We sell construction sets online to schools and families, and need a new one whose main build is a wheeled humanoid robot. Pupils from eight years up put it together by hand, program it and drive it about a classroom floor. Afterwards the pieces come apart and make other machines, lesson after lesson.

The robot drives and steers itself, has two lit eyes and notices obstacles ahead. Its arms and sensors can be posed and stay as they are put; the arms carry nothing. It is programmed on the robot itself, or from a computer by USB or Bluetooth.

Pupils will hold the wheels still, force joints and drop pieces. The set travels by parcel, and a lost or faulty piece should be replaceable alone, not by a return of the whole set. It is used indoors, in the dry. It is a middle-priced product: schools compare prices, but also count how many terms a set lasts.

| Subject | Target or limit |
|---|---|
| Yearly volume | 20,000 sets |
| Size, standing in its standard pose | at most 400 wide, 300 deep, 360 mm high |
| Mass with cells | at most 1 kg |
| Speed on a level floor, under load | at least 0.3 m/s |
| Ramp that it climbs, and stands on facing down with its arms in any pose | 10° |
| Supply | household cells, 9 V |
| Running time | 4 h |
| Straight pull that parts a single joint | 4 to 20 N |
| Obstacle ahead | stops before it from full speed |
| Connections | three drives, four lamps or sensors |
| Parcel drop | 0.8 m, no broken piece |
| Safety | EN 71-1 and EN IEC 62115; cells reached only with a tool, and no loose screw |

# The design

**What a classroom floor asks**

I plan for 850 g with cells, a weight of 8.3 N. A 10° ramp then takes 8.3 × sin 10° = 1.4 N at the treads. The harder cases come from children: a wheel held still, a finger on a key, an arm pulled sideways. Joints should open before pieces break, and must close again.

**A grid that six cells decide**

A 9 V block is small but holds about 0.5 Ah, roughly an hour of driving. Six AA cells give the same voltage and about four times the charge. Stacked in the chest they are 6 × 14.8 = 88.8 mm high.

The controller stands between two rails nine grid units apart. At a 10 mm pitch that opening is 90 mm, with no room for walls and a door lock. At 15 mm the robot would be about 377 mm high. I take 12.5 mm: the opening is 112.5 mm, the controller 111 mm, the robot 320 mm.

**A joint that clicks and keeps its angle**

Screws and nuts are slow and get lost. Plain friction pegs let a loaded limb turn. So an ordinary peg has an eight-pointed key, which sets a piece in steps of 45°, and a 5 mm head behind a 4 mm neck. Rigid guides round key and head carry bending; sprung barbs only keep the peg in.

A barb moves 0.3 mm on an arm about 7.5 mm long and 1.65 mm thick at its root. As a plain beam it strains 1.5 × 1.65 × 0.3 / 7.5² = 1.3%; thinning the arm towards its tip brings that to about 1%, which ABS takes repeatedly. I estimate a release pull of 6 to 10 N in a face hole and 11 to 18 N in an end socket.

Twenty shapes of rods, cubes, bent links, fans, a tail and a skid make 99 pieces of this robot, and most serve other builds.

**Standing on three points**

A self-balancing robot needs tilt sensing and falls when switched off. I use two driven wheel pairs, steered by their speed difference, and a third contact. In front it would stand under the sensors, so it goes behind.

With the frame upright, the mass would lie about 4 mm ahead of the axle and the robot would fall on its face. Leaning the frame back 21° puts it an estimated 27 mm behind the axle and 117 mm up. The castor, a 20 mm steel ball in an acetal cup, runs 117 mm behind the axle and carries 8.3 × 27/117 = 1.9 N.

A tail built of rods would hang on one peg. A single ribbed bracket has three pegs at its foot, and its top leans on the waist 50 mm above the middle one. The castor then pulls on each peg with about 1.2 N.

With these three points alone, braking at 1 m/s² while driving down more than about 7° would throw the robot on its face. So a skid sits on the two front pegs of the base. Its round nose, on a 3 mm rib, hangs 15 mm above the floor and 72 mm ahead of the axle. It passes the foot of a 10° ramp with 2 mm to spare, and touches once the robot has tipped by 12°. Weight and braking together then press on the ramp about 24 mm ahead of the wheels' contact, well short of the nose at 67 mm, which carries 8.3 × 24/67 = 3.0 N. The skid's root lies under the motor cases; they take the lift, so the nose doesn't lever the root off its pegs.

**Ninety-seven to one**

Each side has a bought size-130 motor: 0.7 mN m at 0.27 A, 12,500 rpm free. Three gear stages would push with less than 1 N. Four give 97:1, so each wheel pair gets 0.0007 × 97 × 0.65 = 0.044 N m, and together they push with 0.088 / 0.0365 = 2.4 N. At that load the speed is about 0.40 m/s.

The gears are acetal. The last pair is coarser, module 0.6 and 4.2 mm wide, because it feels a child's hand first. The driver limits current to 0.35 A. A stalled pair of drives then gives 0.13 N m, below the 8.3 × 0.027 = 0.22 N m that holds the castor down.

**Wheels and their axle**

The tyres are 73 mm across, which leaves the leaning base rail 5 mm off the floor; 60 mm tyres would set it down. They are hollow TPE on ABS rims, two to a side.

A moulded acetal axle runs in an ordinary hole of a flank column and in the output gear. Half the wheel load, 3.2 N, on the outer wheel alone bends its 4.3 mm neck to a nominal 12 MPa. Sharp corners raise that, and it reverses at every turn, so their radius and the fatigue life are still to be worked out. A steel shaft would be stiffer, but its necks and notches would need machining.

**Arms, neck and feelers**

Shoulder motors would add mass and cost for arms that carry nothing. Instead a few pegs have a round collar in place of the key, 5.66 mm in a 5.6 mm seat. I estimate 0.05 to 0.1 N m of friction, against 0.30 N × 0.08 m = 0.024 N m from a 31 g arm. The frame stops the shoulders at 0° and 142°.

Two infrared sensors tilt on a boom ahead of the wheels. Stopping from 0.49 m/s at 1 m/s² takes 0.12 m, so they must see at least that far.

**The chest**

The controller carries thirteen keys, seven ports, USB and a slide switch. Its board carries sixteen switches under the keys, two to each tall one, and a Bluetooth radio in front; a buzzer sits behind it, facing the sound slots. Four pegs hold it between the uprights. The battery door slides in on six hooks of its own and is locked by a captive screw in a brass insert.

**What the moulds ask**

At 20,000 sets every plastic piece is moulded. Snap pieces are ABS, cored from behind to side walls of 1.1 to 1.3 mm, with 0.6° draft each way from a parting at half height, so pegs lie on the parting. Pegs and seats need 0.02 mm, which makes their moulds dear. The skid's rib still leans the wrong way inside its root, where it would grip the core by 9 × tan 0.6° = 0.1 mm a side; its draft there must be turned before the mould is cut.

**Cables, building and service**

Six 3 mm cables with six-position modular plugs run outside, so pupils can trace and replace them. Without clips they can snag; clips have still to be drawn. Leads inside the motors and the battery lead end in keyed plugs.

The factory closes motors, lamps, sensors and controller with screws. The pupil builds base with skid, motors and waist; closes the uprights on the controller; then adds the flank columns with their axles, the outer columns, tail, wheels, head, eyes, boom, cables, chest and arms. The set ships unbuilt, so no long limb takes the parcel's knocks.

**Check against the brief**

- Volume: moulding suits it, but mould capacity for 22 × 20,000 = 440,000 links a year isn't shown yet. Price: not costed; the number of moulds is the main risk, to be priced before any is ordered.
- Size: met, 337 wide, 246 deep and 320 mm high in the standard pose, against 400, 300 and 360.
- Mass: met at the planned 850 g, against 1 kg.
- Speed: met, 0.40 m/s at rated load, against 0.3.
- Ramp: climbing to be tested. It takes 1.4 N of slope and about 3.3 × 0.2 = 0.7 N of friction in the castor, against 2.4 N at rated torque, a thin margin, and 0.128 / 0.0365 = 3.5 N at the current limit. Standing nose down to be tested; I estimate that it tips at 12° with the arms out, and only friction in gears and motors keeps it from rolling. It must hold 1.4 × 0.0365 / 2 = 0.026 N m a side, or the drives need a brake.
- Supply: met, 6 × 1.5 = 9 V from AA cells. Running time: missed at steady rated load. At a mean 1.2 V a cell the motors draw 2 × 0.27 × 6/7.2 = 0.45 A; with 0.1 to 0.2 A for the rest, 2 Ah lasts 3.1 to 3.6 h. Level driving takes less: to be tested, and a thriftier motor chosen if it falls short of 4 h.
- Joint pull: to be tested, estimated 5 to 18 N. Units on several pegs need more.
- Holding a pose: to be tested, also for wear, since nothing takes up slack.
- Obstacles: to be tested, dark ones above all.
- Connections: met, three and four.
- Parcel drop and safety standards: to be tested. Cells reached only with a tool, no loose screw: met by the captive door screw.
- Terms of use: not shown; snaps and gears need a life test. Single spares: met, pupils' pieces snap apart and closed units change whole.

These weak spots stay open. Nothing touches the floor in front until the robot tips, so braking at 1 m/s² while driving down more than about 7° still drops it on its skid. On the 10° ramp it then stays propped on wheels and skid until it is driven down to the flat, where it sits back on its castor. Braking at 0.3 m/s² would avoid this in the standard pose, if the sensors see the 0.40 m it takes. Whether the skid holds it in a stop from full speed is to be tested. A push of about 5 N on a top key lifts the wheels; the keys must work well below that, or the castor move back. The tail's pegs then carry about 6 N each, as much as their lowest release pull, so the tail may come off; its foot needs a firmer hold. The gears have no slip clutch, the wheels no brake; unless a sum shows that the teeth bear a forced wheel, a clutch must be added. A pulled wheel draws the axle out at about 5 N, before its own clips let go at 10 N.

design.py (build123d, millimetres) builds the pieces and their assembly, and ends with product, the parts list, where each made piece names the folder of its shop programs. Its other words: bodies: what moves as one, the first standing still; joins: how the copies of a body hold; joints: a tree, each at 0 in the pose drawn; stops: copies that meet at the end of a range; couples: gears, screws, belts and cables; rolls: how it runs on the floor; cables: drawn only; order: each copy with the way it comes from, and how far; show: about six seconds of the product at work; along: threaded on before the wire is fixed; yearly: how many are made in a year; spec: the ratings, loads, sizes and flows of such a product; drives: what moves each axis; tools: tool points with their payload. Part 1 of 3:

FILE: design.py
"""Humanoid build of a school construction set: snap-fit rods, cubes, links and fans round a controller and two geared motors."""
import math
from collections import defaultdict
from copy import deepcopy
from functools import cache

from build123d import *


# ---------------------------------------------------------------- the snap system
U = 12.5  # grid pitch
PLAY = 0.05  # between neighbours on the grid
H = (U - PLAY) / 2  # half the section of a rod
DRAFT = 0.6
EDGE = 0.25  # broken edges
SKIN, DECK = 1.1, 2.1  # side walls and front wall of a cored piece
# A peg's key and head lie in rigid guides, which carry the bending. The barbs only keep it in.
STAR_TIP, STAR_ROOT, STAR_DEEP, LAND_CUT = 3.3, 2.8, 2.1, 0.4  # eight-pointed seat: a peg sits in it at steps of 45 degrees
KEY_PLAY, KEY_LONG = 0.05, 2.0
PEG_LONG, NECK_D, HEAD_D, HEAD_AT, NOSE_LONG, NOSE_D = 6.1, 4.0, 5.0, 2.95, 0.6, 4.2
# Pegs and seats are held to 0.02, as in every such set.
PIVOT_D = 5.66  # a pivot's peg has a round collar for a key: it fits every seat, and is tight between its lands
RAMP = 50  # degrees from the axis, of the head's back and of the barbs: a straight pull of 6 to 10 N opens a hole, and 11 to 18 N a socket
BORE_D, BARB_D, TUBE_D = 5.1, 4.4, 8.6
ARM_WIDE, ARM_TIP, ARM_THIN, CREST_AT = 1.6, 2.3, 1.15, 2.85  # the sprung arms of a hole thin towards their barbs, so they strain about 1%
SLOT_LONG, SLOT_WIDE = 9.0, 3.1  # the ears of a hole; below them two slits free each arm, and leave four posts that guide the head
RIB_FROM, RIB_THICK = 1.7, 1.1  # ties each post to a side wall
SOCKET_WIDE, SOCKET_LONG, MOUTH, SLIT = 8.4, 10.6, 1.2, 0.8  # end socket, its mouth wall and the line down it
BRIDGE_FOOT, BRIDGE_TOP = 1.0, 4.5  # behind the mouth a bridge closes the seat over the key
HOOD_AT, HOOD_HALF, HOOD_TOP, RAIL_HALF, RAIL_TOP = 4.1, 1.1, 5.2, 2.15, -2.0  # the head lies between a hood and two rails
TONGUE_IN, TONGUE_TOP, TONGUE_HIGH = 2.9, 0.8, 5.2  # the sprung sides of a socket
LINK_BEND = 45
FAN_R, FAN_HUB = 2.5 * U, 1.5 * U
CHEST_BEND, CHEST_LONG, CHEST_SHORT = 56, 1.1 * U, 0.3 * U  # the link behind a chest fan
LUG_D, LUG_THICK, LUG_AT, LUG_RIM = 10, 4.2, 13.5, 1.0
TAIL_LONG, TAIL_BAYS = 8, 4  # the castor's bracket: grid units, and the bays between its ribs
TAIL_PEGS, TAIL_SOCKET, CASTOR_LEVEL = (1.5, 2.5, 3.5), 6.5, 4.5  # grid levels
TAIL_FOOT = TAIL_PEGS[0] * U
SKID_NOSE, SKID_R, SKID_HALF = (54.5, 17.5), 4, 1.6  # the nose's middle, out from the base's front and down from its pegs: it clears the foot of a 10 degree ramp by 2

LOW = Align.CENTER, Align.CENTER, Align.MIN
TOP = Align.CENTER, Align.CENTER, Align.MAX
START = Align.MIN, Align.CENTER, Align.CENTER
FLIP = Rot(180, 0, 0)
BEHIND = Rot(0, 0, 90) * FLIP


def polar(radius, angle):
    return radius * math.cos(math.radians(angle)), radius * math.sin(math.radians(angle))


def turned(point, angle):
    c, s = polar(1, angle)
    return point[0] * c - point[1] * s, point[0] * s + point[1] * c


def star_points(play=0.0):
    return [polar((STAR_ROOT - LAND_CUT if k % 2 else STAR_TIP) - play, k * 22.5) for k in range(16)]


def star(play=0.0):
    """Eight points on a circle. The round lands between them bear a pivot."""
    with BuildSketch() as outline:
        Polygon(*star_points(play), align=None)
        Circle(STAR_ROOT - play)
    return outline.sketch


def drafted(outline, high, angle=DRAFT):
    """An outline on z = 0, drawn up with its walls leaning in."""
    with BuildPart() as body:
        with BuildSketch():
            Polygon(*outline, align=None)
        extrude(amount=high, dir=(0, 0, 1))
        draft(body.faces().filter_by(Axis.Z, reverse=True), Plane.XY, angle)
    return body.part


def bar(outline):
    """An outline made one grid unit high, drafted both ways from the parting, with its edges broken."""
    with BuildPart() as body:
        add(drafted(outline, H))
        mirror(about=Plane.XY)
        chamfer(body.edges().group_by(Axis.Z)[-1], EDGE)
    return body.part


def pocket(outline, up_to=H - DECK):
    """What a core takes out of a piece from behind."""
    return Pos(0, 0, -H) * drafted(outline, H + up_to)


def oblong(x0, x1, half):
    return [(x0, -half), (x1, -half), (x1, half), (x0, half)]


def behind_head(radius):
    return HEAD_AT + (radius - NECK_D / 2) / math.tan(math.radians(RAMP))


def barb(foot, tip=ARM_TIP):
    """Depth and radius of a barb that rises from the radius foot: lead-in, crest and ramp."""
    return [(tip, BORE_D / 2), (CREST_AT, BARB_D / 2), *[(behind_head(r) - 0.02, r) for r in (BARB_D / 2, foot)]]


@cache
def peg(pivot=False):
    """Along +x from a grid face: key, neck, head. A pivot has a round collar in place of the key."""
    head = [(KEY_LONG + 0.6, NECK_D / 2), (HEAD_AT, NECK_D / 2), (behind_head(HEAD_D / 2), HEAD_D / 2), (PEG_LONG - NOSE_LONG, HEAD_D / 2), (PEG_LONG, NOSE_D / 2), (PEG_LONG, 0)]
    root = [(-0.5, 0), (-0.5, PIVOT_D / 2), (KEY_LONG - 0.2, PIVOT_D / 2), (KEY_LONG, HEAD_D / 2 + 0.1)] if pivot else [(KEY_LONG, 0), (KEY_LONG, HEAD_D / 2)]
    with BuildPart() as part:
        with BuildSketch():
            Polygon(*(root + head)[::-1], align=None)
        revolve(axis=Axis.X)
        if not pivot:
            with BuildSketch(Plane.YZ.offset(-0.5)):
                add(star(KEY_PLAY))
            extrude(amount=KEY_LONG + 0.5)
    return part.part


@cache
def tube():
    with BuildPart() as part:
        with Locations((0, 0, -H + 0.1)):
            Cone(TUBE_D / 2 - 0.03, TUBE_D / 2 + 0.08, U - DECK, align=LOW)
    return part.part


@cache
def ribbed_tube():
    with BuildPart() as part:
        add(tube())
        with Locations(*[Pos(0, 0, H - DECK + 0.1) * FLIP * Pos(s * (RIB_FROM + RIB_THICK / 2), t * (TUBE_D / 2 - 0.2)) for s in (1, -1) for t in (1, -1)]):
            add(drafted(oblong(-RIB_THICK / 2, RIB_THICK / 2, 1.3), U - DECK - 1))
    return part.part


@cache
def arm_strip():
    """Two arms are what the slits leave of a tube in this wedge: rooted at the back, free and thin at the front."""
    root, tip = DECK - H, U / 2 - ARM_TIP
    with BuildPart() as strip:
        for z, reach, half in ((root, TUBE_D / 2 - 0.1, ARM_WIDE / 2 + 0.25), (root + 0.5, TUBE_D / 2 - 0.11, ARM_WIDE / 2), (tip, BORE_D / 2 + ARM_THIN, ARM_WIDE / 2 - 0.08)):
            with BuildSketch(Plane.XY.offset(z)):
                Rectangle(2 * reach, 2 * half)
        loft(ruled=True)
    return strip.part


@cache
def barbs():
    with BuildPart() as pair:
        with BuildSketch(Plane.XZ):
            Polygon(*[(r, U / 2 - deep) for deep, r in [(ARM_TIP, BORE_D / 2 + 0.2), *barb(BORE_D / 2 + 0.2)]], align=None)
            mirror(about=Plane.YZ)
        extrude(amount=ARM_WIDE, both=True)
        add(arm_strip(), mode=Mode.INTERSECT)
    return pair.part


@cache
def slits():
    with BuildPart() as room:
        with Locations((0, 0, DECK - H)):
            add(drafted(oblong(-SLOT_LONG / 2, SLOT_LONG / 2, SLOT_WIDE / 2), U, -DRAFT))
        add(arm_strip(), mode=Mode.SUBTRACT)
    return room.part


@cache
def barb_way():
    """The way by which the front half of the mould reaches the rear barbs."""
    return Pos(0, 0, CREST_AT - U / 2) * drafted(oblong(-ARM_WIDE / 2 - 0.1, ARM_WIDE / 2 + 0.1, BORE_D / 2 + 0.05), U, -DRAFT)


@cache
def seat():
    """The room for a key at the back of a hole. Its lands have no draft."""
    with BuildPart() as room:
        with Locations((0, 0, -H - 0.5)):
            add(drafted(star_points(-0.02), STAR_DEEP + 0.5))
            Cylinder(STAR_ROOT, STAR_DEEP + 0.5, align=LOW)
    return room.part


@cache
def hole():
    """The room of a keyed hole along z. Two arms catch a peg from the front, and two across them a peg from behind."""
    with BuildPart() as room:
        lean = H * math.tan(math.radians(DRAFT))
        Cone(BORE_D / 2 + lean, BORE_D / 2 - lean, 2 * H)
        add(barb_way())
        add([seat(), FLIP * seat()])
        add([slits(), BEHIND * slits()])
        add([barbs(), BEHIND * barbs()], mode=Mode.SUBTRACT)
    return room.part


@cache
def socket_front():
    """What opens a socket to the front: its keyed mouth, and its window down to bridge, hood, tongues and rails."""
    wide, floor = SOCKET_WIDE / 2, -BORE_D / 2
    with BuildPart() as room:
        with Locations((0, 0, floor)):
            add(drafted(oblong(ARM_TIP, SOCKET_LONG, wide), U, -DRAFT))
            add(drafted(oblong(HOOD_AT, U, HOOD_HALF), HOOD_TOP - floor), mode=Mode.SUBTRACT)
        with Locations(*[(0, s * (RAIL_HALF + U / 2), TONGUE_TOP) for s in (1, -1)]):
            Box(3 * U, U, U, align=TOP, mode=Mode.SUBTRACT)
        with Locations((0, 0, BRIDGE_TOP)):
            add(drafted(oblong(MOUTH, ARM_TIP + 1, wide - 0.2), U / 2, -DRAFT))
        with BuildSketch(Plane.YZ.offset(-0.5)):
            add(star())
        extrude(amount=MOUTH + 0.5)
        add(drafted(oblong(-0.5, MOUTH, STAR_TIP), H + 1, -DRAFT))
    return room.part


@cache
def socket_rails():
    """Two rails that stand out from the far wall and cradle the head. The hood is moulded through the slit between them."""
    with BuildPart() as rails:
        with Locations(Pos(0, 0, RAIL_TOP) * FLIP):
            add(drafted(oblong(HOOD_AT, SOCKET_LONG + 0.3, RAIL_HALF), H + RAIL_TOP - 0.3))
        with Locations(Rot(0, 90, 0)):
            Cylinder(BORE_D / 2, 2 * U, mode=Mode.SUBTRACT)
        with Locations((0, 0, -BORE_D / 2 - 0.3)):
            add(drafted(oblong(HOOD_AT + 0.1, SOCKET_LONG + 0.3, HOOD_HALF), HOOD_TOP + BORE_D / 2 + 0.3))
        with BuildPart(mode=Mode.SUBTRACT):
            with BuildSketch(Plane.YZ):
                Circle(BORE_D / 2)
                Rectangle(2 * HOOD_HALF, U, align=(Align.CENTER, Align.MAX))
            extrude(amount=SOCKET_LONG)
            add(pocket(oblong(0, PEG_LONG + 0.2, H)), mode=Mode.INTERSECT)
        with Locations(Pos(0, 0, -BORE_D / 2 - SKIN) * FLIP):
            add(drafted(oblong(0, SOCKET_LONG, HOOD_HALF), H, -DRAFT), mode=Mode.SUBTRACT)
    return rails.part


@cache
def socket():
    """The room of an end socket. Two tongues stand out from its far wall, and their barbs catch the head."""
    far, outer, tip = SOCKET_LONG + 0.3, SOCKET_WIDE / 2 + 0.02, ARM_TIP + 0.2
    with BuildPart() as room:
        add(pocket(oblong(MOUTH - 0.1, SOCKET_LONG, H - SKIN)))
        with Locations((ARM_TIP, 0, BRIDGE_FOOT)):
            Box(ARM_TIP, U, H, align=(Align.MAX, Align.CENTER, Align.MIN), mode=Mode.SUBTRACT)
        with BuildSketch(Plane.YZ):
            add(star())
        extrude(amount=ARM_TIP)
        add(socket_front())
        with Locations(Pos(0, 0, TONGUE_TOP) * FLIP):
            add([drafted([(x, s * y) for x, y in [*barb(TONGUE_IN, tip), (far, TONGUE_IN), (far, outer), (tip, outer)][::s]], TONGUE_HIGH) for s in (1, -1)], mode=Mode.SUBTRACT)
        add(socket_rails(), mode=Mode.SUBTRACT)
        with Locations((0, 0, -2)):
            Box(0.5, SLIT, H, align=TOP)
    return room.part


def snap_piece(outline, pockets=(), holes=(), sockets=(), pegs=(), pivots=()):
    """Any piece of the system: a bar, cored from behind, with its holes, end sockets and pegs."""
    with BuildPart() as part:
        add(bar(outline))
        for room in pockets:
            add(pocket(room), mode=Mode.SUBTRACT)
        for feature, spots, mode in ((ribbed_tube(), holes, Mode.ADD), (hole(), holes, Mode.SUBTRACT),
                                     (socket(), sockets, Mode.SUBTRACT), (peg(), pegs, Mode.ADD), (peg(True), pivots, Mode.ADD)):
            if spots:
                add([place * deepcopy(feature) for place in spots], mode=mode)
    return part.part


def on_face(angle, out, about=(0, 0)):
    """A place that looks along angle, so far out from about."""
    return Pos(*about) * Rot(0, 0, angle) * Pos(out, 0)


def rod_plan(units, socket_end=True):
    cells = range(socket_end, units)
    inner = H - SKIN
    return dict(outline=oblong(PLAY / 2, units * U - PLAY / 2, H),
                pockets=[oblong((k + 0.5) * U - inner - (0.8 if socket_end and k == 1 else 0), (k + 0.5) * U + inner + (0.9 if k < units - 1 else 0), inner) for k in cells],
                holes=[Pos((k + 0.5) * U, 0) for k in cells],
                sockets=[Pos()] if socket_end else [],
                pegs=[Pos(units * U, 0)] + ([] if socket_end else [Rot(0, 0, 180)]))


def cube_plan(pegs, pivots=()):
    return dict(outline=oblong(-H, H, H), pockets=[oblong(SKIN - H, H - SKIN, H - SKIN)], holes=[Rot(0, 0, 90)],
                pegs=[on_face(a, U / 2) for a in pegs], pivots=[on_face(a, U / 2) for a in pivots])


def knee(long, short, bend, half):
    """Outline of a bent bar whose knee is at the origin."""
    mitre = half * math.tan(math.radians(bend / 2))
    return [(-long, -half), (mitre, -half), turned((short, -half), bend), turned((short, half), bend), (-mitre, half), (-long, half)]


def link_plan(pivot=False):
    inner, end = H - SKIN - 0.1, [on_face(LINK_BEND, U / 2)]
    wedge = [(0, -inner), *knee(0, H - 1.2, LINK_BEND, inner)[1:3], ((H - 1.2) * math.sqrt(2) - inner, inner), (0, inner)]
    return dict(outline=knee(U - PLAY / 2, H, LINK_BEND, H), pockets=[wedge], sockets=[Pos(-U, 0)], pegs=[] if pivot else end, pivots=end if pivot else [])


def chest_link_plan():
    inner = H - SKIN - 0.2
    return dict(outline=knee(CHEST_LONG - PLAY / 2, CHEST_SHORT - PLAY / 2, CHEST_BEND, H),
                pockets=[[(1.2 - CHEST_LONG, -inner), *knee(0, CHEST_SHORT - 1.2, CHEST_BEND, inner)[1:3], (-3, inner), (1.2 - CHEST_LONG, inner)]],
                pegs=[on_face(180, CHEST_LONG), on_face(CHEST_BEND, CHEST_SHORT)])


def fan_plan(arms):
    """Arms at these angles round a hub that has a hole in the middle and one towards each square arm."""
    tip, inner, hub = FAN_R - PLAY / 2, H - SKIN, FAN_HUB - 0.7
    rim = [turned(p, a) for a in arms for p in ((FAN_HUB, -H), (tip, -H), (tip, H), (FAN_HUB, H))][1:-1]
    room = [turned(p, a) for a in arms for p in ((hub, -inner), (hub, inner))]
    if arms[0] == 0:
        rim, room = [(-H, -H), *rim], [(-inner, -inner), *room]
    return dict(outline=rim, pockets=[room], holes=[Pos()] + [on_face(a, U) for a in arms if a % 90 == 0],
                sockets=[on_face(a, FAN_R) * Rot(0, 0, 180) for a in arms])


def tail_plan():
    """A ribbed triangular web: x back from the middle post, y up from the base rail's underside. Three pegs share the pull at its foot, and its top leans on the waist."""
    end, neck, tip, inner = TAIL_LONG * U, (TAIL_LONG - 1) * U, CASTOR_LEVEL * U, H - SKIN - 0.1

    def edge(x, s, half):
        root = TAIL_SOCKET * U if s > 0 else TAIL_FOOT
        return x, root + (tip - root) * (x - U) / (neck - U) + s * half

    rooms = [[(x, y + (TAIL_PEGS[0] + k) * U) for x, y in oblong(SKIN + 0.3, U - SKIN, H - SKIN / 2 - 0.5)] for k in range(round(TAIL_SOCKET - TAIL_PEGS[0]))]
    for k in range(TAIL_BAYS):
        x0, x1 = (U + (k + n) * (neck - U) / TAIL_BAYS + s * SKIN / 2 for n, s in ((0, 1), (1, -1)))
        rooms.append([edge(x0, -1, inner), edge(x1, -1, inner), edge(x1, 1, inner), edge(x0, 1, inner)])
    side = {s: [(PLAY / 2, edge(U, s, H)[1]), edge(U, s, H), edge(neck, s, H), (end - PLAY / 2, tip + s * H)] for s in (1, -1)}
    return dict(outline=side[-1] + side[1][::-1], pockets=rooms, pegs=[on_face(180, 0, (0, level * U)) for level in TAIL_PEGS],
                sockets=[Pos(0, TAIL_SOCKET * U), on_face(180, 0, (end, tip))])


def skid_plan():
    """Two sockets side by side, with a cored bridge between them."""
    return dict(outline=oblong(PLAY / 2, U - PLAY / 2, U + H), pockets=[oblong(1.3, U - 1.4, U - H)], sockets=[Pos(0, s * U) for s in (1, -1)])


PLANS = {"tail": tail_plan(), "skid": skid_plan(), "rod_1": rod_plan(1), "rod_2": rod_plan(2), "rod_3": rod_plan(3), "rod_4": rod_plan(4), "rod_8": rod_plan(8),
         "post": rod_plan(5, False),
         "cube": cube_plan([0, 180]), "corner_cube": cube_plan([0, 90]), "tee_cube": cube_plan([0, 90, 180]), "cross_cube": cube_plan([0, 90, 180, 270]),
         "pivot_cube": cube_plan([180], [0]) | {"pockets": [[(SKIN - H, SKIN - H), (2.6, SKIN - H), (H - SKIN, -2), (H - SKIN, 2), (2.6, H - SKIN), (SKIN - H, H - SKIN)]]},
         "pivot_cross": cube_plan([90, 270], [0, 180]), "lug_cube": cube_plan([0, 90, 180]),
         "link": link_plan(), "pivot_link": link_plan(True), "chest_link": chest_link_plan(),
         "fan": fan_plan([-90, -45, 0, 45, 90]), "quarter_fan": fan_plan([0, 45, 90])}


def make_rod_1():
    return snap_piece(**PLANS["rod_1"])


def make_rod_2():
    return snap_piece(**PLANS["rod_2"])


def make_rod_3():
    return snap_piece(**PLANS["rod_3"])


def make_rod_4():
    return snap_piece(**PLANS["rod_4"])


def make_rod_8():
    return snap_piece(**PLANS["rod_8"])


def make_post():
    return snap_piece(**PLANS["post"])


def make_cube():
    return snap_piece(**PLANS["cube"])


def make_corner_cube():
    return snap_piece(**PLANS["corner_cube"])


def make_tee_cube():
    return snap_piece(**PLANS["tee_cube"])


def make_cross_cube():
    return snap_piece(**PLANS["cross_cube"])


def make_pivot_cube():
    with BuildPart() as part:
        add(snap_piece(**PLANS["pivot_cube"]))
        with BuildSketch():  # the corners are turned off where the shoulder's fan sweeps past them
            Polygon((2.5, 9.1), (7, 6.6), (7, 10), (2.5, 10), align=None)
        revolve(axis=Axis.X, mode=Mode.SUBTRACT)
    return part.part


def make_pivot_cross():
    return snap_piece(**PLANS["pivot_cross"])


def make_link():
    return snap_piece(**PLANS["link"])


def make_pivot_link():
    return snap_piece(**PLANS["pivot_link"])


def make_chest_link():
    return snap_piece(**PLANS["chest_link"])


def make_fan():
    return snap_piece(**PLANS["fan"])


def make_quarter_fan():
    return snap_piece(**PLANS["quarter_fan"])


def make_tail():
    return snap_piece(**PLANS["tail"])


def make_skid():
    """It catches the robot when it tips forward: a rib runs from the bridge between its sockets to a round nose."""
    nose_x, nose_z = SKID_NOSE
    with BuildPart() as runner:
        with BuildSketch(Plane.XZ):
            with BuildLine():
                nose = ThreePointArc(*[(nose_x + a, nose_z + b) for a, b in (polar(SKID_R, t) for t in (107, 0, -67))])
                Polyline(nose @ 1, (11.5, -5), (0.8, -5), (0.8, 5.5), nose @ 0)
            make_face()
        extrude(amount=U, both=True)
        with Locations((0, 0, -5.5)):
            add(drafted(oblong(0, 5 * U, SKID_HALF), 28), mode=Mode.INTERSECT)
    with BuildPart() as part:
        add(snap_piece(**PLANS["skid"]))
        add(runner.part)
    return part.part


def make_lug_cube():
    """A cube with a keyed eye below it."""
    with BuildPart() as part:
        add(snap_piece(**PLANS["lug_cube"]))
        with BuildSketch():
            with Locations((0, -LUG_AT)):
                Circle(LUG_D / 2)
                Rectangle(LUG_D, LUG_AT - H + 0.5, align=(Align.CENTER, Align.MIN))
                add(star(), mode=Mode.SUBTRACT)
        extrude(amount=LUG_THICK / 2, both=True)
        with Locations(*[(0, -LUG_AT, s * LUG_THICK / 2) for s in (1, -1)]):
            Cylinder(LUG_D / 2 - LUG_RIM, LUG_THICK - STAR_DEEP, mode=Mode.SUBTRACT)
    return part.part


# ---------------------------------------------------------------- wheels and castor
LEAN = 21  # the torso leans back on its castor
AXLE_LEVEL = 2.5  # grid units
TYRE_R, TYRE_WIDE, TYRE_WALL, LUGS, GROOVE_ARC = 36.5, 15, 2.8, 44, 3.4
RIM_R, RIM_HALF, RIM_WALL, CROWN, CROWN_HALF = 23, 6.3, 1.6, 1.0, 3.6
STRETCH = 0.55  # the hollow tyre's beads are so much smaller than the rim
CONE_FOOT, CONE_TOP, HUB_TOP, CAP_D, TIP_ROOM = 14.5, 8.2, 11.3, 7.6, 0.6
RIM_SLOTS, RIM_SLOT_AT = 6, 18
OUTER_WHEEL, WHEEL_PITCH = 96, 15.25
AXLE_D, AXLE_FLATS, AXLE_PLAY, DRIVE_DEEP = HEAD_D, 3.8, 0.06, 5.2  # it passes any hole of the set
AXLE_COLLAR_D, AXLE_STEM_D, COLLAR_LEAD = 2 * STAR_ROOT - 0.2, 4.8, 0.3  # its collar runs between the lands of the hole's seat, and its stem clears the posts
CLIP_WIDE, CLIP_SLIT, CLIP_LONG = 2.2, 1.0, 11  # two clips in a rim's hub catch in the axle's notches, and let go at about 10 N
CLIP_BARB = [(0.3, -0.1), (1.1, 0.3), (1.4, 0.3), (2.0, -0.1)]  # from the hub's foot, and in from the axle's flat
COLUMN = 5  # grid units from the middle to the rod that bears an axle
HUB_D, HUB_PROUD, HUB_GRIP = 8.4, 0.4, 0.02
HUB_FOOT = HUB_TOP + HUB_PROUD + PLAY - WHEEL_PITCH
SHOULDER_AT = OUTER_WHEEL - WHEEL_PITCH + HUB_FOOT - PLAY
BALL_D, BALL_PLAY, CUP_R, CUP_ROOF, CUP_RIB = 20, 0.1, 12, 1.8, 1.4  # the castor's steel ball also weights the tail
FINGER_WIDE, FINGER_ROOT, FINGER_SLIT, HOOK_R, HOOK_AT = 7, 2, 1.2, 9.45, 3.8  # two fingers keep it in its cup
BALL_DROP = (CASTOR_LEVEL - AXLE_LEVEL) * U + (TYRE_R - BALL_D / 2 - (TAIL_LONG + 1.5) * U * math.sin(math.radians(LEAN))) / math.cos(math.radians(LEAN))
BALL_AT = Pos(-U, 0, -BALL_DROP)


def axle_section(play=0.0):
    with BuildSketch() as section:
        Circle(AXLE_D / 2 + play)
        Rectangle(AXLE_FLATS + 2 * play, 2 * AXLE_D, mode=Mode.INTERSECT)
    return section.sketch


def make_tyre():
    side, inner = TYRE_WIDE / 2, TYRE_R - TYRE_WALL
    with BuildPart() as groove:
        with BuildSketch(Plane.XZ):
            with BuildLine():
                floor = ThreePointArc((TYRE_R - 1.5, 0), (TYRE_R - 2.3, 3.3), (TYRE_R - 5.6, side - 0.4))
                Polyline(floor @ 1, floor @ 1 + (0.2, 1), (TYRE_R + 1, side + 1), (TYRE_R + 1, 0), floor @ 0)
            make_face()
        revolve(axis=Axis.Z, revolution_arc=GROOVE_ARC)
    with BuildPart() as tyre:
        with BuildSketch(Plane.XZ):
            with BuildLine():
                bead, foot, shoulder = RIM_R - STRETCH, CROWN_HALF + 0.1, TYRE_R - 7.5
                ThreePointArc((shoulder, side), (TYRE_R, 0), (shoulder, -side))
                ThreePointArc((shoulder, side - TYRE_WALL), (inner, 0), (shoulder, TYRE_WALL - side))
                for s in (1, -1):
                    TangentArc((shoulder, s * side), (bead, s * (RIM_HALF - 0.3)), tangent=(-1, 0))
                    Polyline((bead, s * (RIM_HALF - 0.3)), (bead, s * foot), (RIM_R + 1.5, s * foot), (shoulder, s * (side - TYRE_WALL)))
            make_face()
        revolve(axis=Axis.Z)
        with Locations(*[Rot(0, 0, (k + half / 2) * 360 / LUGS + (GROOVE_ARC if half else 0)) * Rot(180 * half, 0, 0) for k in range(LUGS) for half in (0, 1)]):
            add(groove.part, mode=Mode.SUBTRACT)
    return tyre.part


def hub_bore():
    """It is narrowest at the hub's slit foot, which grips the axle lightly."""
    with BuildPart() as bore:
        with BuildSketch(Plane.XY.offset(HUB_FOOT)):
            add(axle_section(-HUB_GRIP))
        extrude(amount=WHEEL_PITCH, taper=-DRAFT)
    return bore.part


def make_rim():
    inner, foot = RIM_R - RIM_WALL, HUB_FOOT
    with BuildPart() as rim:
        with BuildSketch(Plane.XZ):
            Polygon((0, HUB_TOP), (CONE_TOP, HUB_TOP), (CONE_FOOT, RIM_WALL / 2), (inner, RIM_WALL / 2), (inner + 0.3, RIM_HALF), (RIM_R - 0.02, RIM_HALF), (RIM_R + 0.02, CROWN_HALF),
                    (RIM_R + CROWN - 0.1, CROWN_HALF), (RIM_R + CROWN, 0), (RIM_R + CROWN - 0.1, -CROWN_HALF), (RIM_R + 0.02, -CROWN_HALF), (RIM_R - 0.02, -RIM_HALF), (inner + 0.3, -RIM_HALF),
                    (inner, -RIM_WALL / 2), (CONE_FOOT - 0.9, -RIM_WALL / 2), (CONE_TOP - 0.9, HUB_TOP - RIM_WALL), (HUB_D / 2 + 0.25, HUB_TOP - RIM_WALL), (HUB_D / 2, foot), (0, foot), align=None)
        revolve(axis=Axis.Z)
        with BuildSketch():
            with PolarLocations(RIM_SLOT_AT, RIM_SLOTS):
                SlotOverall(9, 4.4, rotation=90)
        extrude(amount=RIM_WALL, both=True, mode=Mode.SUBTRACT)
        with Locations((0, 0, HUB_TOP)):
            Cylinder(CAP_D / 2, 2 * HUB_PROUD)
            Cylinder(AXLE_D / 2 + 0.25, 2 * TIP_ROOM, mode=Mode.SUBTRACT)
        add(hub_bore(), mode=Mode.SUBTRACT)
        with BuildSketch(Plane.XZ):
            Polygon(*[(AXLE_FLATS / 2 - deep, foot + up) for up, deep in CLIP_BARB[::-1]], align=None)
            mirror(about=Plane.YZ)
        extrude(amount=CLIP_WIDE / 2, both=True)
        with Locations((0, 0, foot)):
            Cone(AXLE_D / 2 + 0.3, AXLE_FLATS / 2 - 0.3, 0.8, align=LOW, mode=Mode.SUBTRACT)
        with Locations(*[(0, s * (CLIP_WIDE + CLIP_SLIT) / 2, foot) for s in (1, -1)]):
            add(drafted(oblong(-HUB_D / 2 - 0.5, HUB_D / 2 + 0.5, CLIP_SLIT / 2 + 0.1), CLIP_LONG), mode=Mode.SUBTRACT)
    return rim.part


def make_axle():
    """Along x as in the robot. Its flats carry the torque, the barbs of a rod's hole snap into its two necks, and each rim's clips into a pair of notches."""
    face, end = U / 2 + LID_AT + LID_THICK, OUTER_WHEEL + HUB_TOP - 0.2
    start, flat = face - DRIVE_DEEP + 0.15, AXLE_FLATS / 2
    notches = [(OUTER_WHEEL - k * WHEEL_PITCH + HUB_FOOT + up, flat - deep - 0.1) for k in (1, 0) for up, deep in CLIP_BARB]
    side = [(start, flat - 0.3), (start + 0.5, flat), (face + 0.3, flat), (face + 0.3, AXLE_D), (SHOULDER_AT, AXLE_D), (SHOULDER_AT, flat), *notches, (end - 0.8, flat), (end, flat - 0.4)]
    full, collar, stem, waist = AXLE_D / 2, AXLE_COLLAR_D / 2, AXLE_STEM_D / 2, BARB_D / 2 - 0.05
    neck = [(CREST_AT - 0.05, waist), (behind_head(waist) + 0.05, waist), (behind_head(stem) + 0.05, stem)]
    flanks = {-1: [(ARM_TIP, full)], 1: [(STAR_DEEP - COLLAR_LEAD, collar), (STAR_DEEP, stem)]}
    necks = [(COLUMN * U + s * (U / 2 - deep), r) for s in (-1, 1) for deep, r in (flanks[s] + neck)[::-s]]
    with BuildPart() as axle:
        with BuildSketch():
            Polygon(*[(start, 0), (start, full - 0.4), (start + 0.6, full), *necks, (SHOULDER_AT, collar), (SHOULDER_AT, full), (end - 0.4, full), (end, full - 0.4), (end, 0)][::-1], align=None)
        revolve(axis=Axis.X)
        with BuildSketch():
            Polygon(*[(x, -y) for x, y in side], *side[::-1], align=None)
        extrude(amount=AXLE_D, both=True, mode=Mode.INTERSECT)
        with Locations(Pos(0, 0, 0.8), FLIP * Pos(0, 0, 0.8)):  # cored out between its journal and the wheels
            add(drafted(oblong((COLUMN + 0.5) * U + 0.5, SHOULDER_AT - 0.7, 0.6), AXLE_D, -1), mode=Mode.SUBTRACT)
    return axle.part


@cache
def finger_windows():
    """The ways by which the mould reaches the hooks of the castor's fingers from above."""
    inner = BALL_D / 2 + 0.35
    with BuildPart() as ways:
        with BuildSketch(Plane.XZ):
            Polygon((HOOK_R - 1, -HOOK_AT), (HOOK_R, -HOOK_AT), (inner, 1.5 - HOOK_AT), (inner + 0.2, BALL_DROP + U / 2), (HOOK_R - 1.2, BALL_DROP + U / 2), align=None)
        revolve(axis=Axis.Z)
        with Locations((0, 0, -HOOK_AT - 0.1)):
            add(drafted([(y, x) for x, y in oblong(-U, U, FINGER_WIDE / 2 + 0.1)][::-1], 2 * U, -DRAFT), mode=Mode.INTERSECT)
    return BALL_AT * ways.part


def make_castor_cup():
    """Its peg lies along x. The ball runs on four ribs"""
    inner, roof, foot = BALL_D / 2 + 0.2, H - CUP_ROOF, -BALL_DROP - HOOK_AT - 1.2
    with BuildPart() as cup:
        for high in (H, foot):
            with BuildSketch():
                with Locations((-U, 0)):
                    Circle(CUP_R)
                    Rectangle(U - PLAY / 2, 2 * H, align=(Align.MIN, Align.CENTER))
            extrude(amount=high, taper=DRAFT)
        with BuildSketch(Plane.XZ.shift_origin((-U, 0, 0))):
            Polygon((0, foot), (inner, foot), (HOOK_R, -BALL_DROP - HOOK_AT), (inner + 0.15, 1.5 - BALL_DROP - HOOK_AT), (inner, roof), (0, roof), align=None)
        revolve(axis=Axis((-U, 0, 0), (0, 0, 1)), mode=Mode.SUBTRACT)
        with Locations(*[Pos(-U, 0, roof + 0.1) * Rot(180, 0, 45 + 90 * k) for k in range(4)]):
            add(drafted(oblong(4, inner + 0.6, CUP_RIB / 2), roof + BALL_DROP - 2))
        with Locations(BALL_AT):
            Sphere(BALL_D / 2 + BALL_PLAY, mode=Mode.SUBTRACT)
        with BuildSketch(Plane.XZ):  # the skirt ends at the ball's middle, and slits free the fingers
            for s in (1, -1):
                steps = [(0, foot - 1), (0.15, -FINGER_ROOT), (FINGER_SLIT, -FINGER_ROOT), (FINGER_SLIT + 0.1, -BALL_DROP), (U, -BALL_DROP), (U, foot - 1)]
                Polygon(*[(s * (FINGER_WIDE / 2 + x - 0.15) - U, z) for x, z in steps[::-s]], align=None)
        extrude(amount=2 * U, both=True, mode=Mode.SUBTRACT)
        add(finger_windows(), mode=Mode.SUBTRACT)
        add(peg())
    return cup.part


def make_castor_ball():
    with BuildPart() as ball:
        Sphere(BALL_D / 2)
    return ball.part


# ---------------------------------------------------------------- ports (RJ, six positions: the plug is 9.65 x 6.6)
PLUG_WIDE, PLUG_HIGH, PLUG_DEEP, PLUG_OUT = 9.65, 6.6, 11, 1.2
JACK_WIDE, JACK_HIGH, JACK_DEEP, JACK_OFF = 12, 13, 14, 1.1  # the body's middle lies JACK_OFF to the latch side of the plug
JACK_PROUD, FLANGE_THICK = 2.2, 2
CABLE_D, WIRE_D = 3, 0.8
JACK_PINS = [((2.5 - k) * 1.02, 8.3 if k % 2 else 10.84) for k in range(6)]  # of a jack for boards: across, and behind its mouth
JACK_POSTS, POST_HOLE = [(-6, 6), (6, 6)], 2.3  # its two snap posts take the push and pull of a plug
LEAD_PITCH, LEAD_HOLE, LEAD_LONG = 2.54, 0.9, 2.4
HEADER_WIDE, HEADER_THICK, HEADER_HIGH, HEADER_PITCH, MATED_HIGH = 5.9, 4.5, 6, 2, 8  # keyed connector of the inner leads, JST PH


def jack_body():
    """Mouth at z = 0, latch side at +y."""
    with BuildPart() as jack:
        with Locations((0, JACK_OFF)):
            Box(JACK_WIDE, JACK_HIGH, JACK_DEEP, align=TOP)
        Box(PLUG_WIDE + 0.15, PLUG_HIGH + 0.15, PLUG_DEEP + 0.05, align=TOP, mode=Mode.SUBTRACT)
        with Locations((0, PLUG_HIGH / 2)):
            Box(6.3, 2.2, PLUG_DEEP, align=TOP, mode=Mode.SUBTRACT)
            Box(3.5, 4.6, PLUG_DEEP, align=TOP, mode=Mode.SUBTRACT)
        with Locations((0, PLUG_HIGH / 2, -1.5)):  # the latch's shoulders catch behind the mouth
            Box(6.3, 4.2, PLUG_DEEP - 1.5, align=TOP, mode=Mode.SUBTRACT)
    return jack.part


def make_board_jack():
    with BuildPart() as jack:
        add(jack_body())
        for spots, d in ((JACK_PINS, 0.46), (JACK_POSTS, POST_HOLE - 0.1)):
            with Locations(*[Pos(x, JACK_OFF + JACK_HIGH / 2 - 1, -deep) * Rot(-90, 0, 0) for x, deep in spots]):
                Cylinder(d / 2, LEAD_LONG + 1, align=LOW)
    return jack.part


def lead_plug_nose(grip=0.0):
    with BuildSketch() as nose:
        Rectangle(HEADER_WIDE - 1.1 + grip, HEADER_THICK - 1.1 + grip)
        Rectangle(2, HEADER_THICK / 2, align=(Align.CENTER, Align.MIN))
    return nose.sketch


def make_header():
    with BuildPart() as header:
        Box(HEADER_WIDE, HEADER_THICK, HEADER_HIGH, align=LOW)
        with Locations((0, 0, 1.2)):
            add(extrude(lead_plug_nose(), amount=HEADER_HIGH, mode=Mode.PRIVATE), mode=Mode.SUBTRACT)
        with GridLocations(HEADER_PITCH, 0, 2, 1):
            Box(0.5, 0.5, LEAD_LONG, align=TOP)
    return header.part


def make_lead_plug():
    """As it sits in its header."""
    with BuildPart() as plug:
        with Locations((0, 0, 1.2)):
            add(extrude(lead_plug_nose(0.06), amount=HEADER_HIGH - 1.2, mode=Mode.PRIVATE))
        with Locations((0, 0, HEADER_HIGH)):
            Box(HEADER_WIDE, HEADER_THICK, MATED_HIGH - HEADER_HIGH, align=LOW)
    return plug.part


def make_module_jack():
    with BuildPart() as jack:
        add(jack_body())
        with Locations(*[(0, JACK_OFF + s * JACK_HIGH / 2, -JACK_PROUD) for s in (1, -1)]):  # grooves for the case's wall
            Box(JACK_WIDE, 1.4, MODULE_WALL + 0.2, align=TOP, mode=Mode.SUBTRACT)
    return jack.part


def make_motor_jack():
    with BuildPart() as jack:
        with Locations((0, -0.6)):
            Box(13.4, 19.6, FLANGE_THICK, align=TOP)
        with Locations((0, JACK_OFF)):
            Box(JACK_WIDE - 0.4, JACK_HIGH - 0.4, FLANGE_THICK, align=TOP, mode=Mode.SUBTRACT)
        add(jack_body())
        for s in (1, -1):  # barbs that snap behind the case's wall
            with BuildSketch(Plane.XZ.offset(-JACK_OFF)):
                behind = -FLANGE_THICK - CASE_WALL - 0.45
                Polygon((s * 5.9, behind), (s * 6.55, behind), (s * 5.9, behind - 3), align=None)
            extrude(amount=2.5, both=True)
    return jack.part


def make_plug():
    back = PLUG_HIGH / 2
    with BuildPart() as plug:
        with Locations((0, 0, PLUG_OUT)):
            Box(PLUG_WIDE, PLUG_HIGH, PLUG_DEEP + PLUG_OUT, align=TOP)
        with BuildSketch(Plane.YZ):
            Polygon((back - 0.1, -10.8), (back + 0.6, -10.8), (back + 1.6, -1.6), (back + 0.9, -1.6), (back + 0.1, -9), align=None)
        extrude(amount=3, both=True)
        with BuildSketch(Plane.YZ):
            Polygon((back + 1.5, -2.5), (back + 2.1, 2), (back + 1.4, 2), (back + 0.85, -2.5), align=None)
        extrude(amount=1.6, both=True)
    return plug.part


# ---------------------------------------------------------------- geared motor: x out along the axle, y up
CASE_LONG, CASE_LOW, CASE_HIGH, CASE_HALF, CASE_WALL = 4 * U, -1.5 * U, 42, 16.25, 1.8
CASE_PEGS = [on_face(a, out, (x * U, 0)) for x in (1.5, 2.5) for a, out in ((-90, -CASE_LOW), (90, 3.5 * U))]
CASE_JACK = 22.3, -5
CASE_SCREWS = [(y, z) for y in (-13.1, 35.6) for z in (-9.5, 9.5)]
PLATE_AT, PLATE_THICK, LID_AT, LID_THICK = 31, 2, 47.8, 2
MODULE, PINION_TEETH, WHEEL_TEETH, SHIFT, BACKLASH = 0.5, 13, 41, 0.3, 0.1
CENTRES = MODULE * (PINION_TEETH + WHEEL_TEETH) / 2
LAST_MODULE, LAST_PINION, LAST_WHEEL, LAST_SHIFT, LAST_FACE = 0.6, 11, 34, 0.35, 4.2  # coarser and wider, for a wheel that a child stops or turns back
STAGES = [WHEEL_TEETH / PINION_TEETH] * 3 + [LAST_WHEEL / LAST_PINION]
RATIO = math.prod(STAGES)  # 97 to 1
WHEEL_FACE, PINION_FACE, LAYER, GEARS_AT = 2.6, 3.2, 3, 33.4
OUTPUT_AT, JOURNAL_D, PIN_D, PIN_PLAY = GEARS_AT + 3 * LAYER, 8.4, 2, 0.15
GEARS_END = OUTPUT_AT + LAST_FACE + 0.2
SHORT_PIN, LONG_PIN, SHORT_PIN_FOOT, LONG_PIN_FOOT = 12, 18, 0.4, -0.6  # lengths, and where they stand in the gear plate
SCREW_D, PILOT_D, WELL_D, BOSS_D = 2.2, 1.7, 4.7, 5.1  # tapping screws ST2.2
DC_D, DC_FLATS, DC_BODY, DC_CAP, DC_TABS, DC_SHAFT, DC_SHAFT_L, DC_BOSS, DC_BOSS_H = 20.1, 15.1, 25, 5, 3, 2, 9, 6.1, 1.6  # size 130
DC_TAB_AT, DC_TAB_HOLE, DC_SEAT_R = 0.33 * DC_D, 2.2, 4.1
TAG_BOARD_AT, TAG_BOARD_THICK, TAG_BOARD_HALF = 3.7, 1.0, 9.5  # on the motor's tags: it carries the capacitor and a header for each jack
MOTOR_HEADERS = [(-15.5, s * 4.5) for s in (1, -1)]
# The motor gives 0.7 mN m at 0.27 A and 3.6 mN m stalled at 1 A, and runs free at 12500 rpm; the four stages pass on 65%.
DC_RATED, DC_RATED_AMPS, DC_STALL, DC_STALL_AMPS, DC_RPM, GEAR_YIELD = 0.0007, 0.27, 0.0036, 1.0, 12500, 0.65
SENSE_OHMS, SENSE_VOLTS = 0.43, 0.15  # the driver chops the current at this voltage across this resistor
DC_PEAK = DC_RATED + (DC_STALL - DC_RATED) * (SENSE_VOLTS / SENSE_OHMS - DC_RATED_AMPS) / (DC_STALL_AMPS - DC_RATED_AMPS)


def across(x, y=0, z=0):
    """A place whose z lies along the axle, and whose x points up."""
    return Plane((x, y, z), (0, 1, 0), (1, 0, 0)).location


def case_room(x, play=0.0):
    """The inside of the case at x, as a sketch whose x points up."""
    less = CASE_WALL + (CASE_LONG - x) * math.tan(math.radians(DRAFT)) + play
    with BuildSketch() as room:
        with Locations(((CASE_LOW + CASE_HIGH) / 2, 0)):
            RectangleRounded(CASE_HIGH - CASE_LOW - 2 * less, 2 * (CASE_HALF - less), 1.2)
    return room.sketch


def case_hollow(past=1.0, more=0.0):
    with BuildPart() as hollow:
        for x in (CASE_WALL - more, CASE_LONG + past):
            with BuildSketch(Plane(across(x))):
                add(case_room(x, -more))
        loft()
    return hollow.part


def make_motor_case():
    with BuildPart() as case:
        with BuildSketch():
            Polygon((PLAY, CASE_LOW + PLAY / 2), (CASE_LONG - PLAY, CASE_LOW + PLAY / 2), (CASE_LONG - PLAY, CASE_HIGH), (PLAY, CASE_HIGH), align=None)
        extrude(amount=CASE_HALF, both=True, taper=DRAFT)
        levels = case.edges().group_by(Axis.Z)
        chamfer(levels[0] + levels[-1], 0.4)
        add(case_hollow(), mode=Mode.SUBTRACT)
        for y, z in CASE_SCREWS:
            wall = CASE_HIGH - 1 if y > 0 else CASE_LOW + 1
            with BuildSketch(Plane(across(1, y, z))):  # a boss, webbed to the wall
                Circle(BOSS_D / 2)
                Rectangle(abs(wall - y), BOSS_D, align=(Align.MIN if y > 0 else Align.MAX, Align.CENTER))
            extrude(amount=PLATE_AT - 1, taper=DRAFT)
            with Locations(across(PLATE_AT, y, z)):
                Cylinder(PILOT_D / 2, 7.5, align=TOP, mode=Mode.SUBTRACT)
        with Locations(across(1, 2 * CENTRES)):  # seat for the motor's rear bearing
            Cone(DC_SEAT_R + 0.05, DC_SEAT_R - 0.05, PLATE_AT - DC_BODY - 1.25, align=LOW)
        with Locations(across(CASE_WALL + 1.2, 2 * CENTRES)):
            Cylinder(DC_BOSS / 2 + 0.05, 5, align=LOW, mode=Mode.SUBTRACT)
        with Locations((CASE_JACK[0], CASE_JACK[1] + JACK_OFF)):
            Box(JACK_WIDE + 0.2, JACK_HIGH + 0.2, 3 * CASE_HALF, mode=Mode.SUBTRACT)
        with Locations(*CASE_PEGS):
            add(peg())
        with Locations(*[p * Pos(-PLAY / 2, 0) * Rot(0, -90, 0) for p in CASE_PEGS if p.position.Y > 0]):
            Cone(3.4, 3.6, 3.5 * U - CASE_HIGH + 0.2, align=LOW)
    return case.part


def make_gear_plate():
    """x up, z along the axle from the plate's motor side."""
    with BuildPart() as plate:
        extrude(case_room(PLATE_AT, 0.1), amount=PLATE_THICK)
        for x, top, foot in ((0, GEARS_AT + LAYER, SHORT_PIN_FOOT), (CENTRES, GEARS_AT, LONG_PIN_FOOT)):  # thrust bosses round the pins; each pin is shut in between two blind holes
            with Locations((x, 0, 1)):
                Cone(2.3, 2.2, top - PLATE_AT - 1.1, align=LOW)
                Cylinder(2.2, 2.2 - foot, align=TOP)
            with Locations((x, 0, foot)):
                Cylinder(PIN_D / 2 - 0.015, 20, align=LOW, mode=Mode.SUBTRACT)
        with BuildSketch():  # cheeks on the motor's flats
            with Locations(*[(2 * CENTRES + s * (DC_FLATS / 2 + 0.8), 0) for s in (1, -1)]):
                Rectangle(1.5, 11)
        extrude(amount=-6, taper=DRAFT)
        with Locations((2 * CENTRES, 0)):
            Cylinder(DC_BOSS / 2 + 0.05, 2 * PLATE_THICK, mode=Mode.SUBTRACT)
        with Locations(*CASE_SCREWS):
            Cylinder(SCREW_D / 2 + 0.1, 2 * PLATE_THICK, mode=Mode.SUBTRACT)
    return plate.part


def make_motor_lid():
    """x up, z along the axle from the lid's inner face."""
    foot, gears_end = PLATE_AT + PLATE_THICK - LID_AT, GEARS_END + 0.1 - LID_AT
    with BuildPart() as lid:
        extrude(case_room(LID_AT, 0.1), amount=LID_THICK)
        with Locations(*[(y, z, foot) for y, z in CASE_SCREWS]):
            Cone(3.3, 3.55, 0.5 - foot, align=LOW)
            Cylinder(SCREW_D / 2 + 0.1, 4, mode=Mode.SUBTRACT)
        with Locations(*[(y, z, foot + 1.5) for y, z in CASE_SCREWS]):
            Cone(WELL_D / 2 - 0.1, WELL_D / 2 + 0.15, LID_THICK - foot - 1.5, align=LOW, mode=Mode.SUBTRACT)
        with Locations((0, 0, gears_end)):
            Cylinder(JOURNAL_D / 2 + 1.6, 2, align=LOW)
            Cylinder(JOURNAL_D / 2 + 0.1, 10, align=LOW, mode=Mode.SUBTRACT)
            Cone(JOURNAL_D / 2 + 0.4, JOURNAL_D / 2, 0.4, align=LOW, mode=Mode.SUBTRACT)
        with Locations((CENTRES, 0, gears_end + 0.1)):
            Cylinder(2.2, 2, align=LOW)
            Cylinder(PIN_D / 2 + 0.05, PLATE_AT + LONG_PIN_FOOT + LONG_PIN - GEARS_END, align=LOW, mode=Mode.SUBTRACT)
            Cone(PIN_D / 2 + 0.35, PIN_D / 2, 0.35, align=LOW, mode=Mode.SUBTRACT)
    return lid.part


@cache
def teeth(count, shift, module=MODULE):
    """Involute outline of 20 degrees, with a tooth on +x."""
    pitch, alpha = module * count / 2, math.radians(20)
    base, tip, root = pitch * math.cos(alpha), pitch + module * (1 + shift), pitch - module * (1.25 - shift)
    thick = module * (math.pi / 2 + 2 * shift * math.tan(alpha)) - BACKLASH / 2

    def half(r):
        roll = math.acos(min(base / r, 1))
        return math.degrees(thick / 2 / pitch + math.tan(alpha) - alpha - math.tan(roll) + roll)

    low = max(base, root + 0.1)
    flank = [(r, half(r)) for r in (root, low, (2 * low + tip) / 3, (low + 2 * tip) / 3, tip)]
    points = [polar(r, k * 360 / count + s * a) for k in range(count) for s in (-1, 1) for r, a in flank[::-s]]
    with BuildSketch() as outline:
        with BuildLine():
            for k in range(0, len(points), 10):
                p = points[k:k + 10] + [points[(k + 10) % len(points)]]
                Spline(*p[:5])
                Line(p[4], p[5])
                Spline(*p[5:10])
                Line(p[9], p[10])
        make_face()
    return outline.sketch


def make_pinion():
    with BuildPart() as pinion:
        extrude(teeth(PINION_TEETH, SHIFT), amount=4)
        Cylinder(DC_SHAFT / 2 - 0.04, 10, mode=Mode.SUBTRACT)
    return pinion.part


def make_compound_gear():
    with BuildPart() as gear:
        extrude(teeth(WHEEL_TEETH, -SHIFT), amount=WHEEL_FACE)
        extrude(teeth(PINION_TEETH, SHIFT), amount=WHEEL_FACE + PINION_FACE)
        Cylinder((PIN_D + PIN_PLAY) / 2, 20, mode=Mode.SUBTRACT)
    return gear.part


def make_third_gear():
    with BuildPart() as gear:
        extrude(teeth(WHEEL_TEETH, -SHIFT), amount=WHEEL_FACE)
        extrude(teeth(LAST_PINION, LAST_SHIFT, LAST_MODULE), amount=GEARS_END - GEARS_AT - 2 * LAYER)
        Cylinder((PIN_D + PIN_PLAY) / 2, 20, mode=Mode.SUBTRACT)
    return gear.part


def make_output_gear():
    long = LID_AT + LID_THICK - OUTPUT_AT
    with BuildPart() as gear:
        extrude(teeth(LAST_WHEEL, -LAST_SHIFT, LAST_MODULE), amount=LAST_FACE)
        Cone(7.4, 7.3, LAST_FACE - 2, align=LOW, mode=Mode.SUBTRACT)  # cored out between hub and rim
        Cylinder(JOURNAL_D / 2 + 0.9, LAST_FACE, align=LOW)
        Cylinder(JOURNAL_D / 2, long, align=LOW)
        with Locations((0, 0, long - DRIVE_DEEP)):
            add(extrude(axle_section(AXLE_PLAY), amount=DRIVE_DEEP, taper=-DRAFT, mode=Mode.PRIVATE), mode=Mode.SUBTRACT)
        Cylinder(PIN_D / 2 + 0.1, 1.3, align=LOW, mode=Mode.SUBTRACT)  # runs on the short pin's end
        with Locations((0, 0, long)):
            Cone(AXLE_FLATS / 2, AXLE_D / 2 + 0.3, 0.8, align=TOP, mode=Mode.SUBTRACT)
    return gear.part


def make_dc_motor():
    """Size 130; its flats face +y and -y."""
    with BuildPart() as motor:
        for top, long, less in ((0, DC_BODY - DC_CAP, 0), (DC_CAP - DC_BODY, DC_CAP, 1)):
            with BuildSketch(Plane.XY.offset(top)):
                Circle((DC_D - less) / 2)
                Rectangle(2 * DC_D, DC_FLATS - less, mode=Mode.INTERSECT)
            extrude(amount=-long)
        fillet(motor.faces().sort_by(Axis.Z)[-1].edges(), 0.9)
        Cylinder(DC_BOSS / 2, DC_BOSS_H, align=LOW)
        Cylinder(DC_SHAFT / 2 + 0.02, 2 * DC_BOSS_H + 2, mode=Mode.SUBTRACT)
        with Locations((0, 0, -DC_BODY)):
            Cylinder(DC_BOSS / 2, DC_TABS / 2, align=TOP)
        with Locations((-DC_TAB_AT, 0, -DC_BODY), (DC_TAB_AT, 0, -DC_BODY)):
            Box(0.4, DC_D / 10, DC_TABS, align=TOP)
    return motor.part


def make_dc_shaft():
    with BuildPart() as shaft:
        with Locations((0, 0, -DC_BOSS_H - 0.9)):
            Cylinder(DC_SHAFT / 2, DC_SHAFT_L + DC_BOSS_H + 0.9, align=LOW)
        chamfer(shaft.edges().group_by(Axis.Z)[-1], 0.2)
    return shaft.part


def make_motor_board():
    """x up from the motor's axis; its notch clears the seat of the motor's rear bearing."""
    with BuildPart() as board:
        with BuildSketch():
            with Locations((3.5, 0)):
                Rectangle(23.5, 2 * TAG_BOARD_HALF, align=(Align.MAX, Align.CENTER))
            with Locations((DC_SEAT_R, 0)):
                SlotCenterToCenter(2 * DC_SEAT_R, 2 * DC_SEAT_R + 0.6, mode=Mode.SUBTRACT)
        extrude(amount=TAG_BOARD_THICK)
        with Locations((0, DC_TAB_AT), (0, -DC_TAB_AT)):
            Cylinder(DC_TAB_HOLE / 2, 4, mode=Mode.SUBTRACT)
        with Locations(*[(x, y + s * HEADER_PITCH / 2) for x, y in MOTOR_HEADERS for s in (1, -1)]):
            Cylinder(LEAD_HOLE / 2, 4, mode=Mode.SUBTRACT)
    return board.part


def gear_pin(long):
    with BuildPart() as pin:
        Cylinder(PIN_D / 2, long, align=LOW)
        chamfer(pin.edges().filter_by(GeomType.CIRCLE), 0.2)
    return pin.part


def make_long_pin():
    return gear_pin(LONG_PIN)


def make_short_pin():
    return gear_pin(SHORT_PIN)

def tapping_screw(long):
    with BuildPart() as screw:
        with BuildSketch(Plane.XZ):
            Polygon((0, -long), (0.2, -long), (SCREW_D / 2, 1.76 - long), (SCREW_D / 2, 0), (2.1, 0), (2.1, 1.05), (1.4, 1.8), (0, 1.8), align=None)
        revolve(axis=Axis.Z)
        with Locations((0, 0, 1.8)):
            Box(2.2, 0.5, 2, mode=Mode.SUBTRACT)
            Box(0.5, 2.2, 2, mode=Mode.SUBTRACT)
    return screw.part


def make_case_screw():
    return tapping_screw(9.5)


def make_short_screw():
    return tapping_screw(6.5)


# ---------------------------------------------------------------- eye lamps and infrared sensors: x forward, jack at +y
MODULE_LONG, MODULE_HALF, MODULE_SIDE, MODULE_WALL = 28, 10, 8, 1.5
MODULE_JACK, MODULE_PINS = 12, [(3.1, -6.9), (3.1, 6.9)]
MODULE_SCREW, MODULE_WELL = (14, -5.6), 3.6  # the screw that draws them together, and the floor of its well
CARD_AT, CARD_THICK, CARD_LONG, CARD_WIDE = 21.6, 1.0, 16.4, 12.6  # the small boards
EYE_AT, EYE_PAD, COLLAR_D, NOSE = -1.5, 22, 7.6, 2
BEAM_AT, HOOD_WIDE, HOOD_HIGH = 3.9, 10.6, 5.8
LAMP_LEADS = [(5.5, y) for y in (-1.2, 1.2)]
SENSOR_LEADS = [(x, 4.4) for x in (-4.1, -2, 2, 4.1)]


def module_half(sensor, base):
    """One shell, with its rim on z = 0 and its back up; the base is drawn mirrored, and carries the peg. The screw's head lies in a sensor's base and in an eye's cover."""
    inner = MODULE_SIDE - MODULE_WALL
    tongue = [(-4.4, -0.01), (4.4, -0.01), (3.6, 4.2), (-3.6, 4.2)]
    with BuildPart() as shell:
        with BuildSketch():
            with Locations((MODULE_LONG / 2 + PLAY / 2, 0)):
                RectangleRounded(MODULE_LONG, 2 * MODULE_HALF, 2.6)
        extrude(amount=MODULE_SIDE, taper=1)
        fillet(shell.edges().group_by(Axis.Z)[-1], 1.2)
        if sensor:
            with BuildSketch(Plane.YZ.offset(MODULE_LONG - 0.5)):
                for y in (BEAM_AT, -BEAM_AT):
                    Polygon(*[(y + a, b) for a, b in notch(HOOD_HIGH, HOOD_WIDE / 2, 0)], align=None)
            extrude(amount=NOSE + 0.5)
        else:
            with Locations(Pos(MODULE_LONG - 0.5, EYE_AT) * Rot(0, 90, 0)):
                Cone(COLLAR_D / 2 + 0.1, COLLAR_D / 2, NOSE + 0.5, align=LOW)
            split(bisect_by=Plane.XY)
        with BuildSketch():
            with Locations((MODULE_LONG / 2, 0)):
                RectangleRounded(MODULE_LONG - 2 * MODULE_WALL, 2 * (MODULE_HALF - MODULE_WALL), 1.1)
        extrude(amount=inner, taper=1, mode=Mode.SUBTRACT)
        with BuildSketch(Plane.XY.offset(inner + 0.1)):  # ribs that hold the board's corners
            with Locations(*[(CARD_AT + CARD_THICK / 2 + s * (CARD_THICK / 2 + 0.65), t * (MODULE_HALF - 1.9)) for s in (1, -1) for t in (1, -1)]):
                Rectangle(1.2, 2.2)
        extrude(amount=-2.9)
        with Locations(*MODULE_PINS):
            Cone(1.8, 1.95, inner + 0.2, align=LOW)
            Cylinder(0.8, 4) if base else Cylinder(0.85, 5.6, mode=Mode.SUBTRACT)
        with Locations(MODULE_SCREW):
            if base == sensor:
                Cone(WELL_D / 2 + 1.1, WELL_D / 2 + 1.25, inner + 0.2, align=LOW)
                Cylinder(SCREW_D / 2 + 0.1, MODULE_SIDE, align=LOW, mode=Mode.SUBTRACT)
                with Locations((0, 0, MODULE_WELL)):
                    Cone(WELL_D / 2 - 0.05, WELL_D / 2 + 0.05, MODULE_SIDE - MODULE_WELL, align=LOW, mode=Mode.SUBTRACT)
            else:
                Cone(BOSS_D / 2 - 0.3, BOSS_D / 2 - 0.2, inner + 0.2, align=LOW)
                Cylinder(PILOT_D / 2, inner, align=LOW, mode=Mode.SUBTRACT)
                with Locations((0, -BOSS_D / 2)):  # web to the wall
                    Box(BOSS_D / 2, 2, inner + 0.2, align=LOW)
        with BuildSketch(Plane.XZ.offset(-MODULE_HALF - 1)):
            Polygon(*[(MODULE_JACK + a, b) for a, b in notch(JACK_HIGH - 1.1, JACK_WIDE / 2 + 0.05)], align=None)
        extrude(amount=MODULE_WALL + 1.3, mode=Mode.SUBTRACT)
        if sensor:
            with BuildSketch(Plane.YZ.offset(MODULE_LONG - MODULE_WALL - 0.3)):
                for y in (BEAM_AT, -BEAM_AT):
                    Polygon(*[(y + a, b) for a, b in notch(HOOD_HIGH - 2.1, HOOD_WIDE / 2 - 1)], align=None)
            extrude(amount=6, mode=Mode.SUBTRACT)
            with BuildSketch(Plane.XY.offset(inner + 0.1)):  # light barrier between emitter and receiver
                Polygon(*oblong(CARD_AT + CARD_THICK + 0.1, MODULE_LONG - 1, 0.7), align=None)
            extrude(amount=-inner - 0.1, taper=DRAFT)
            with BuildSketch(Plane.XY.offset(MODULE_SIDE - 0.1)):  # raised waves
                with Locations((15, 0)):
                    for r in (8.4, 5.6, 2.8):
                        Circle(r)
                        Circle(r - 1, mode=Mode.SUBTRACT)
                Polygon((14, 0), (24, -9), (24, 9), align=None, mode=Mode.INTERSECT)
                with Locations((6.6, 0)):  # name plate
                    RectangleRounded(6.2, 14.6, 1)
            extrude(amount=0.4)
        else:
            with Locations(Pos(MODULE_LONG, EYE_AT) * Rot(0, 90, 0)):
                Cylinder(2.6, 6, mode=Mode.SUBTRACT)
            with BuildSketch():  # the pad on each side of the seam, at the top
                with Locations((EYE_PAD, -MODULE_HALF)):
                    RectangleRounded(4.5, 1, 0.3)
            extrude(amount=4, taper=1)
        if base:
            with BuildSketch(Plane.YZ.offset(PLAY / 2 + 0.05)):
                Polygon(*[(y * 0.98, 0.5 if z < 0 else 0.1 - z) for y, z in tongue], align=None)
            extrude(amount=MODULE_WALL - 0.1)
            mirror(about=Plane.XY, mode=Mode.REPLACE)
            with Locations(Rot(0, 0, 180)):
                add(peg())
        else:
            with BuildSketch(Plane.YZ.offset(-1)):
                Polygon(*tongue, align=None)
            extrude(amount=MODULE_WALL + 1.3, mode=Mode.SUBTRACT)
    return shell.part


def notch(wide, deep, past=0.5):
    """A drafted opening that runs into a rim: wide at the rim."""
    less = deep * math.tan(math.radians(1))
    return [(-wide / 2, -past), (wide / 2, -past), (wide / 2 - less, deep), (less - wide / 2, deep)]


def make_eye_base():
    return module_half(False, True)


def make_eye_cover():
    return module_half(False, False)


def make_sensor_base():
    return module_half(True, True)


def make_sensor_cover():
    return module_half(True, False)


def card(lamps, leads):
    """x along the module's y, z forward."""
    with BuildPart() as board:
        Box(CARD_LONG, CARD_WIDE, CARD_THICK, align=LOW)
        with Locations(*[(x, s * LEAD_PITCH / 2) for x in lamps for s in (1, -1)], *leads):
            Cylinder(LEAD_HOLE / 2, 4, mode=Mode.SUBTRACT)
    return board.part


def make_lamp_board():
    return card([EYE_AT], LAMP_LEADS)


def make_sensor_board():
    return card([BEAM_AT, -BEAM_AT], SENSOR_LEADS)
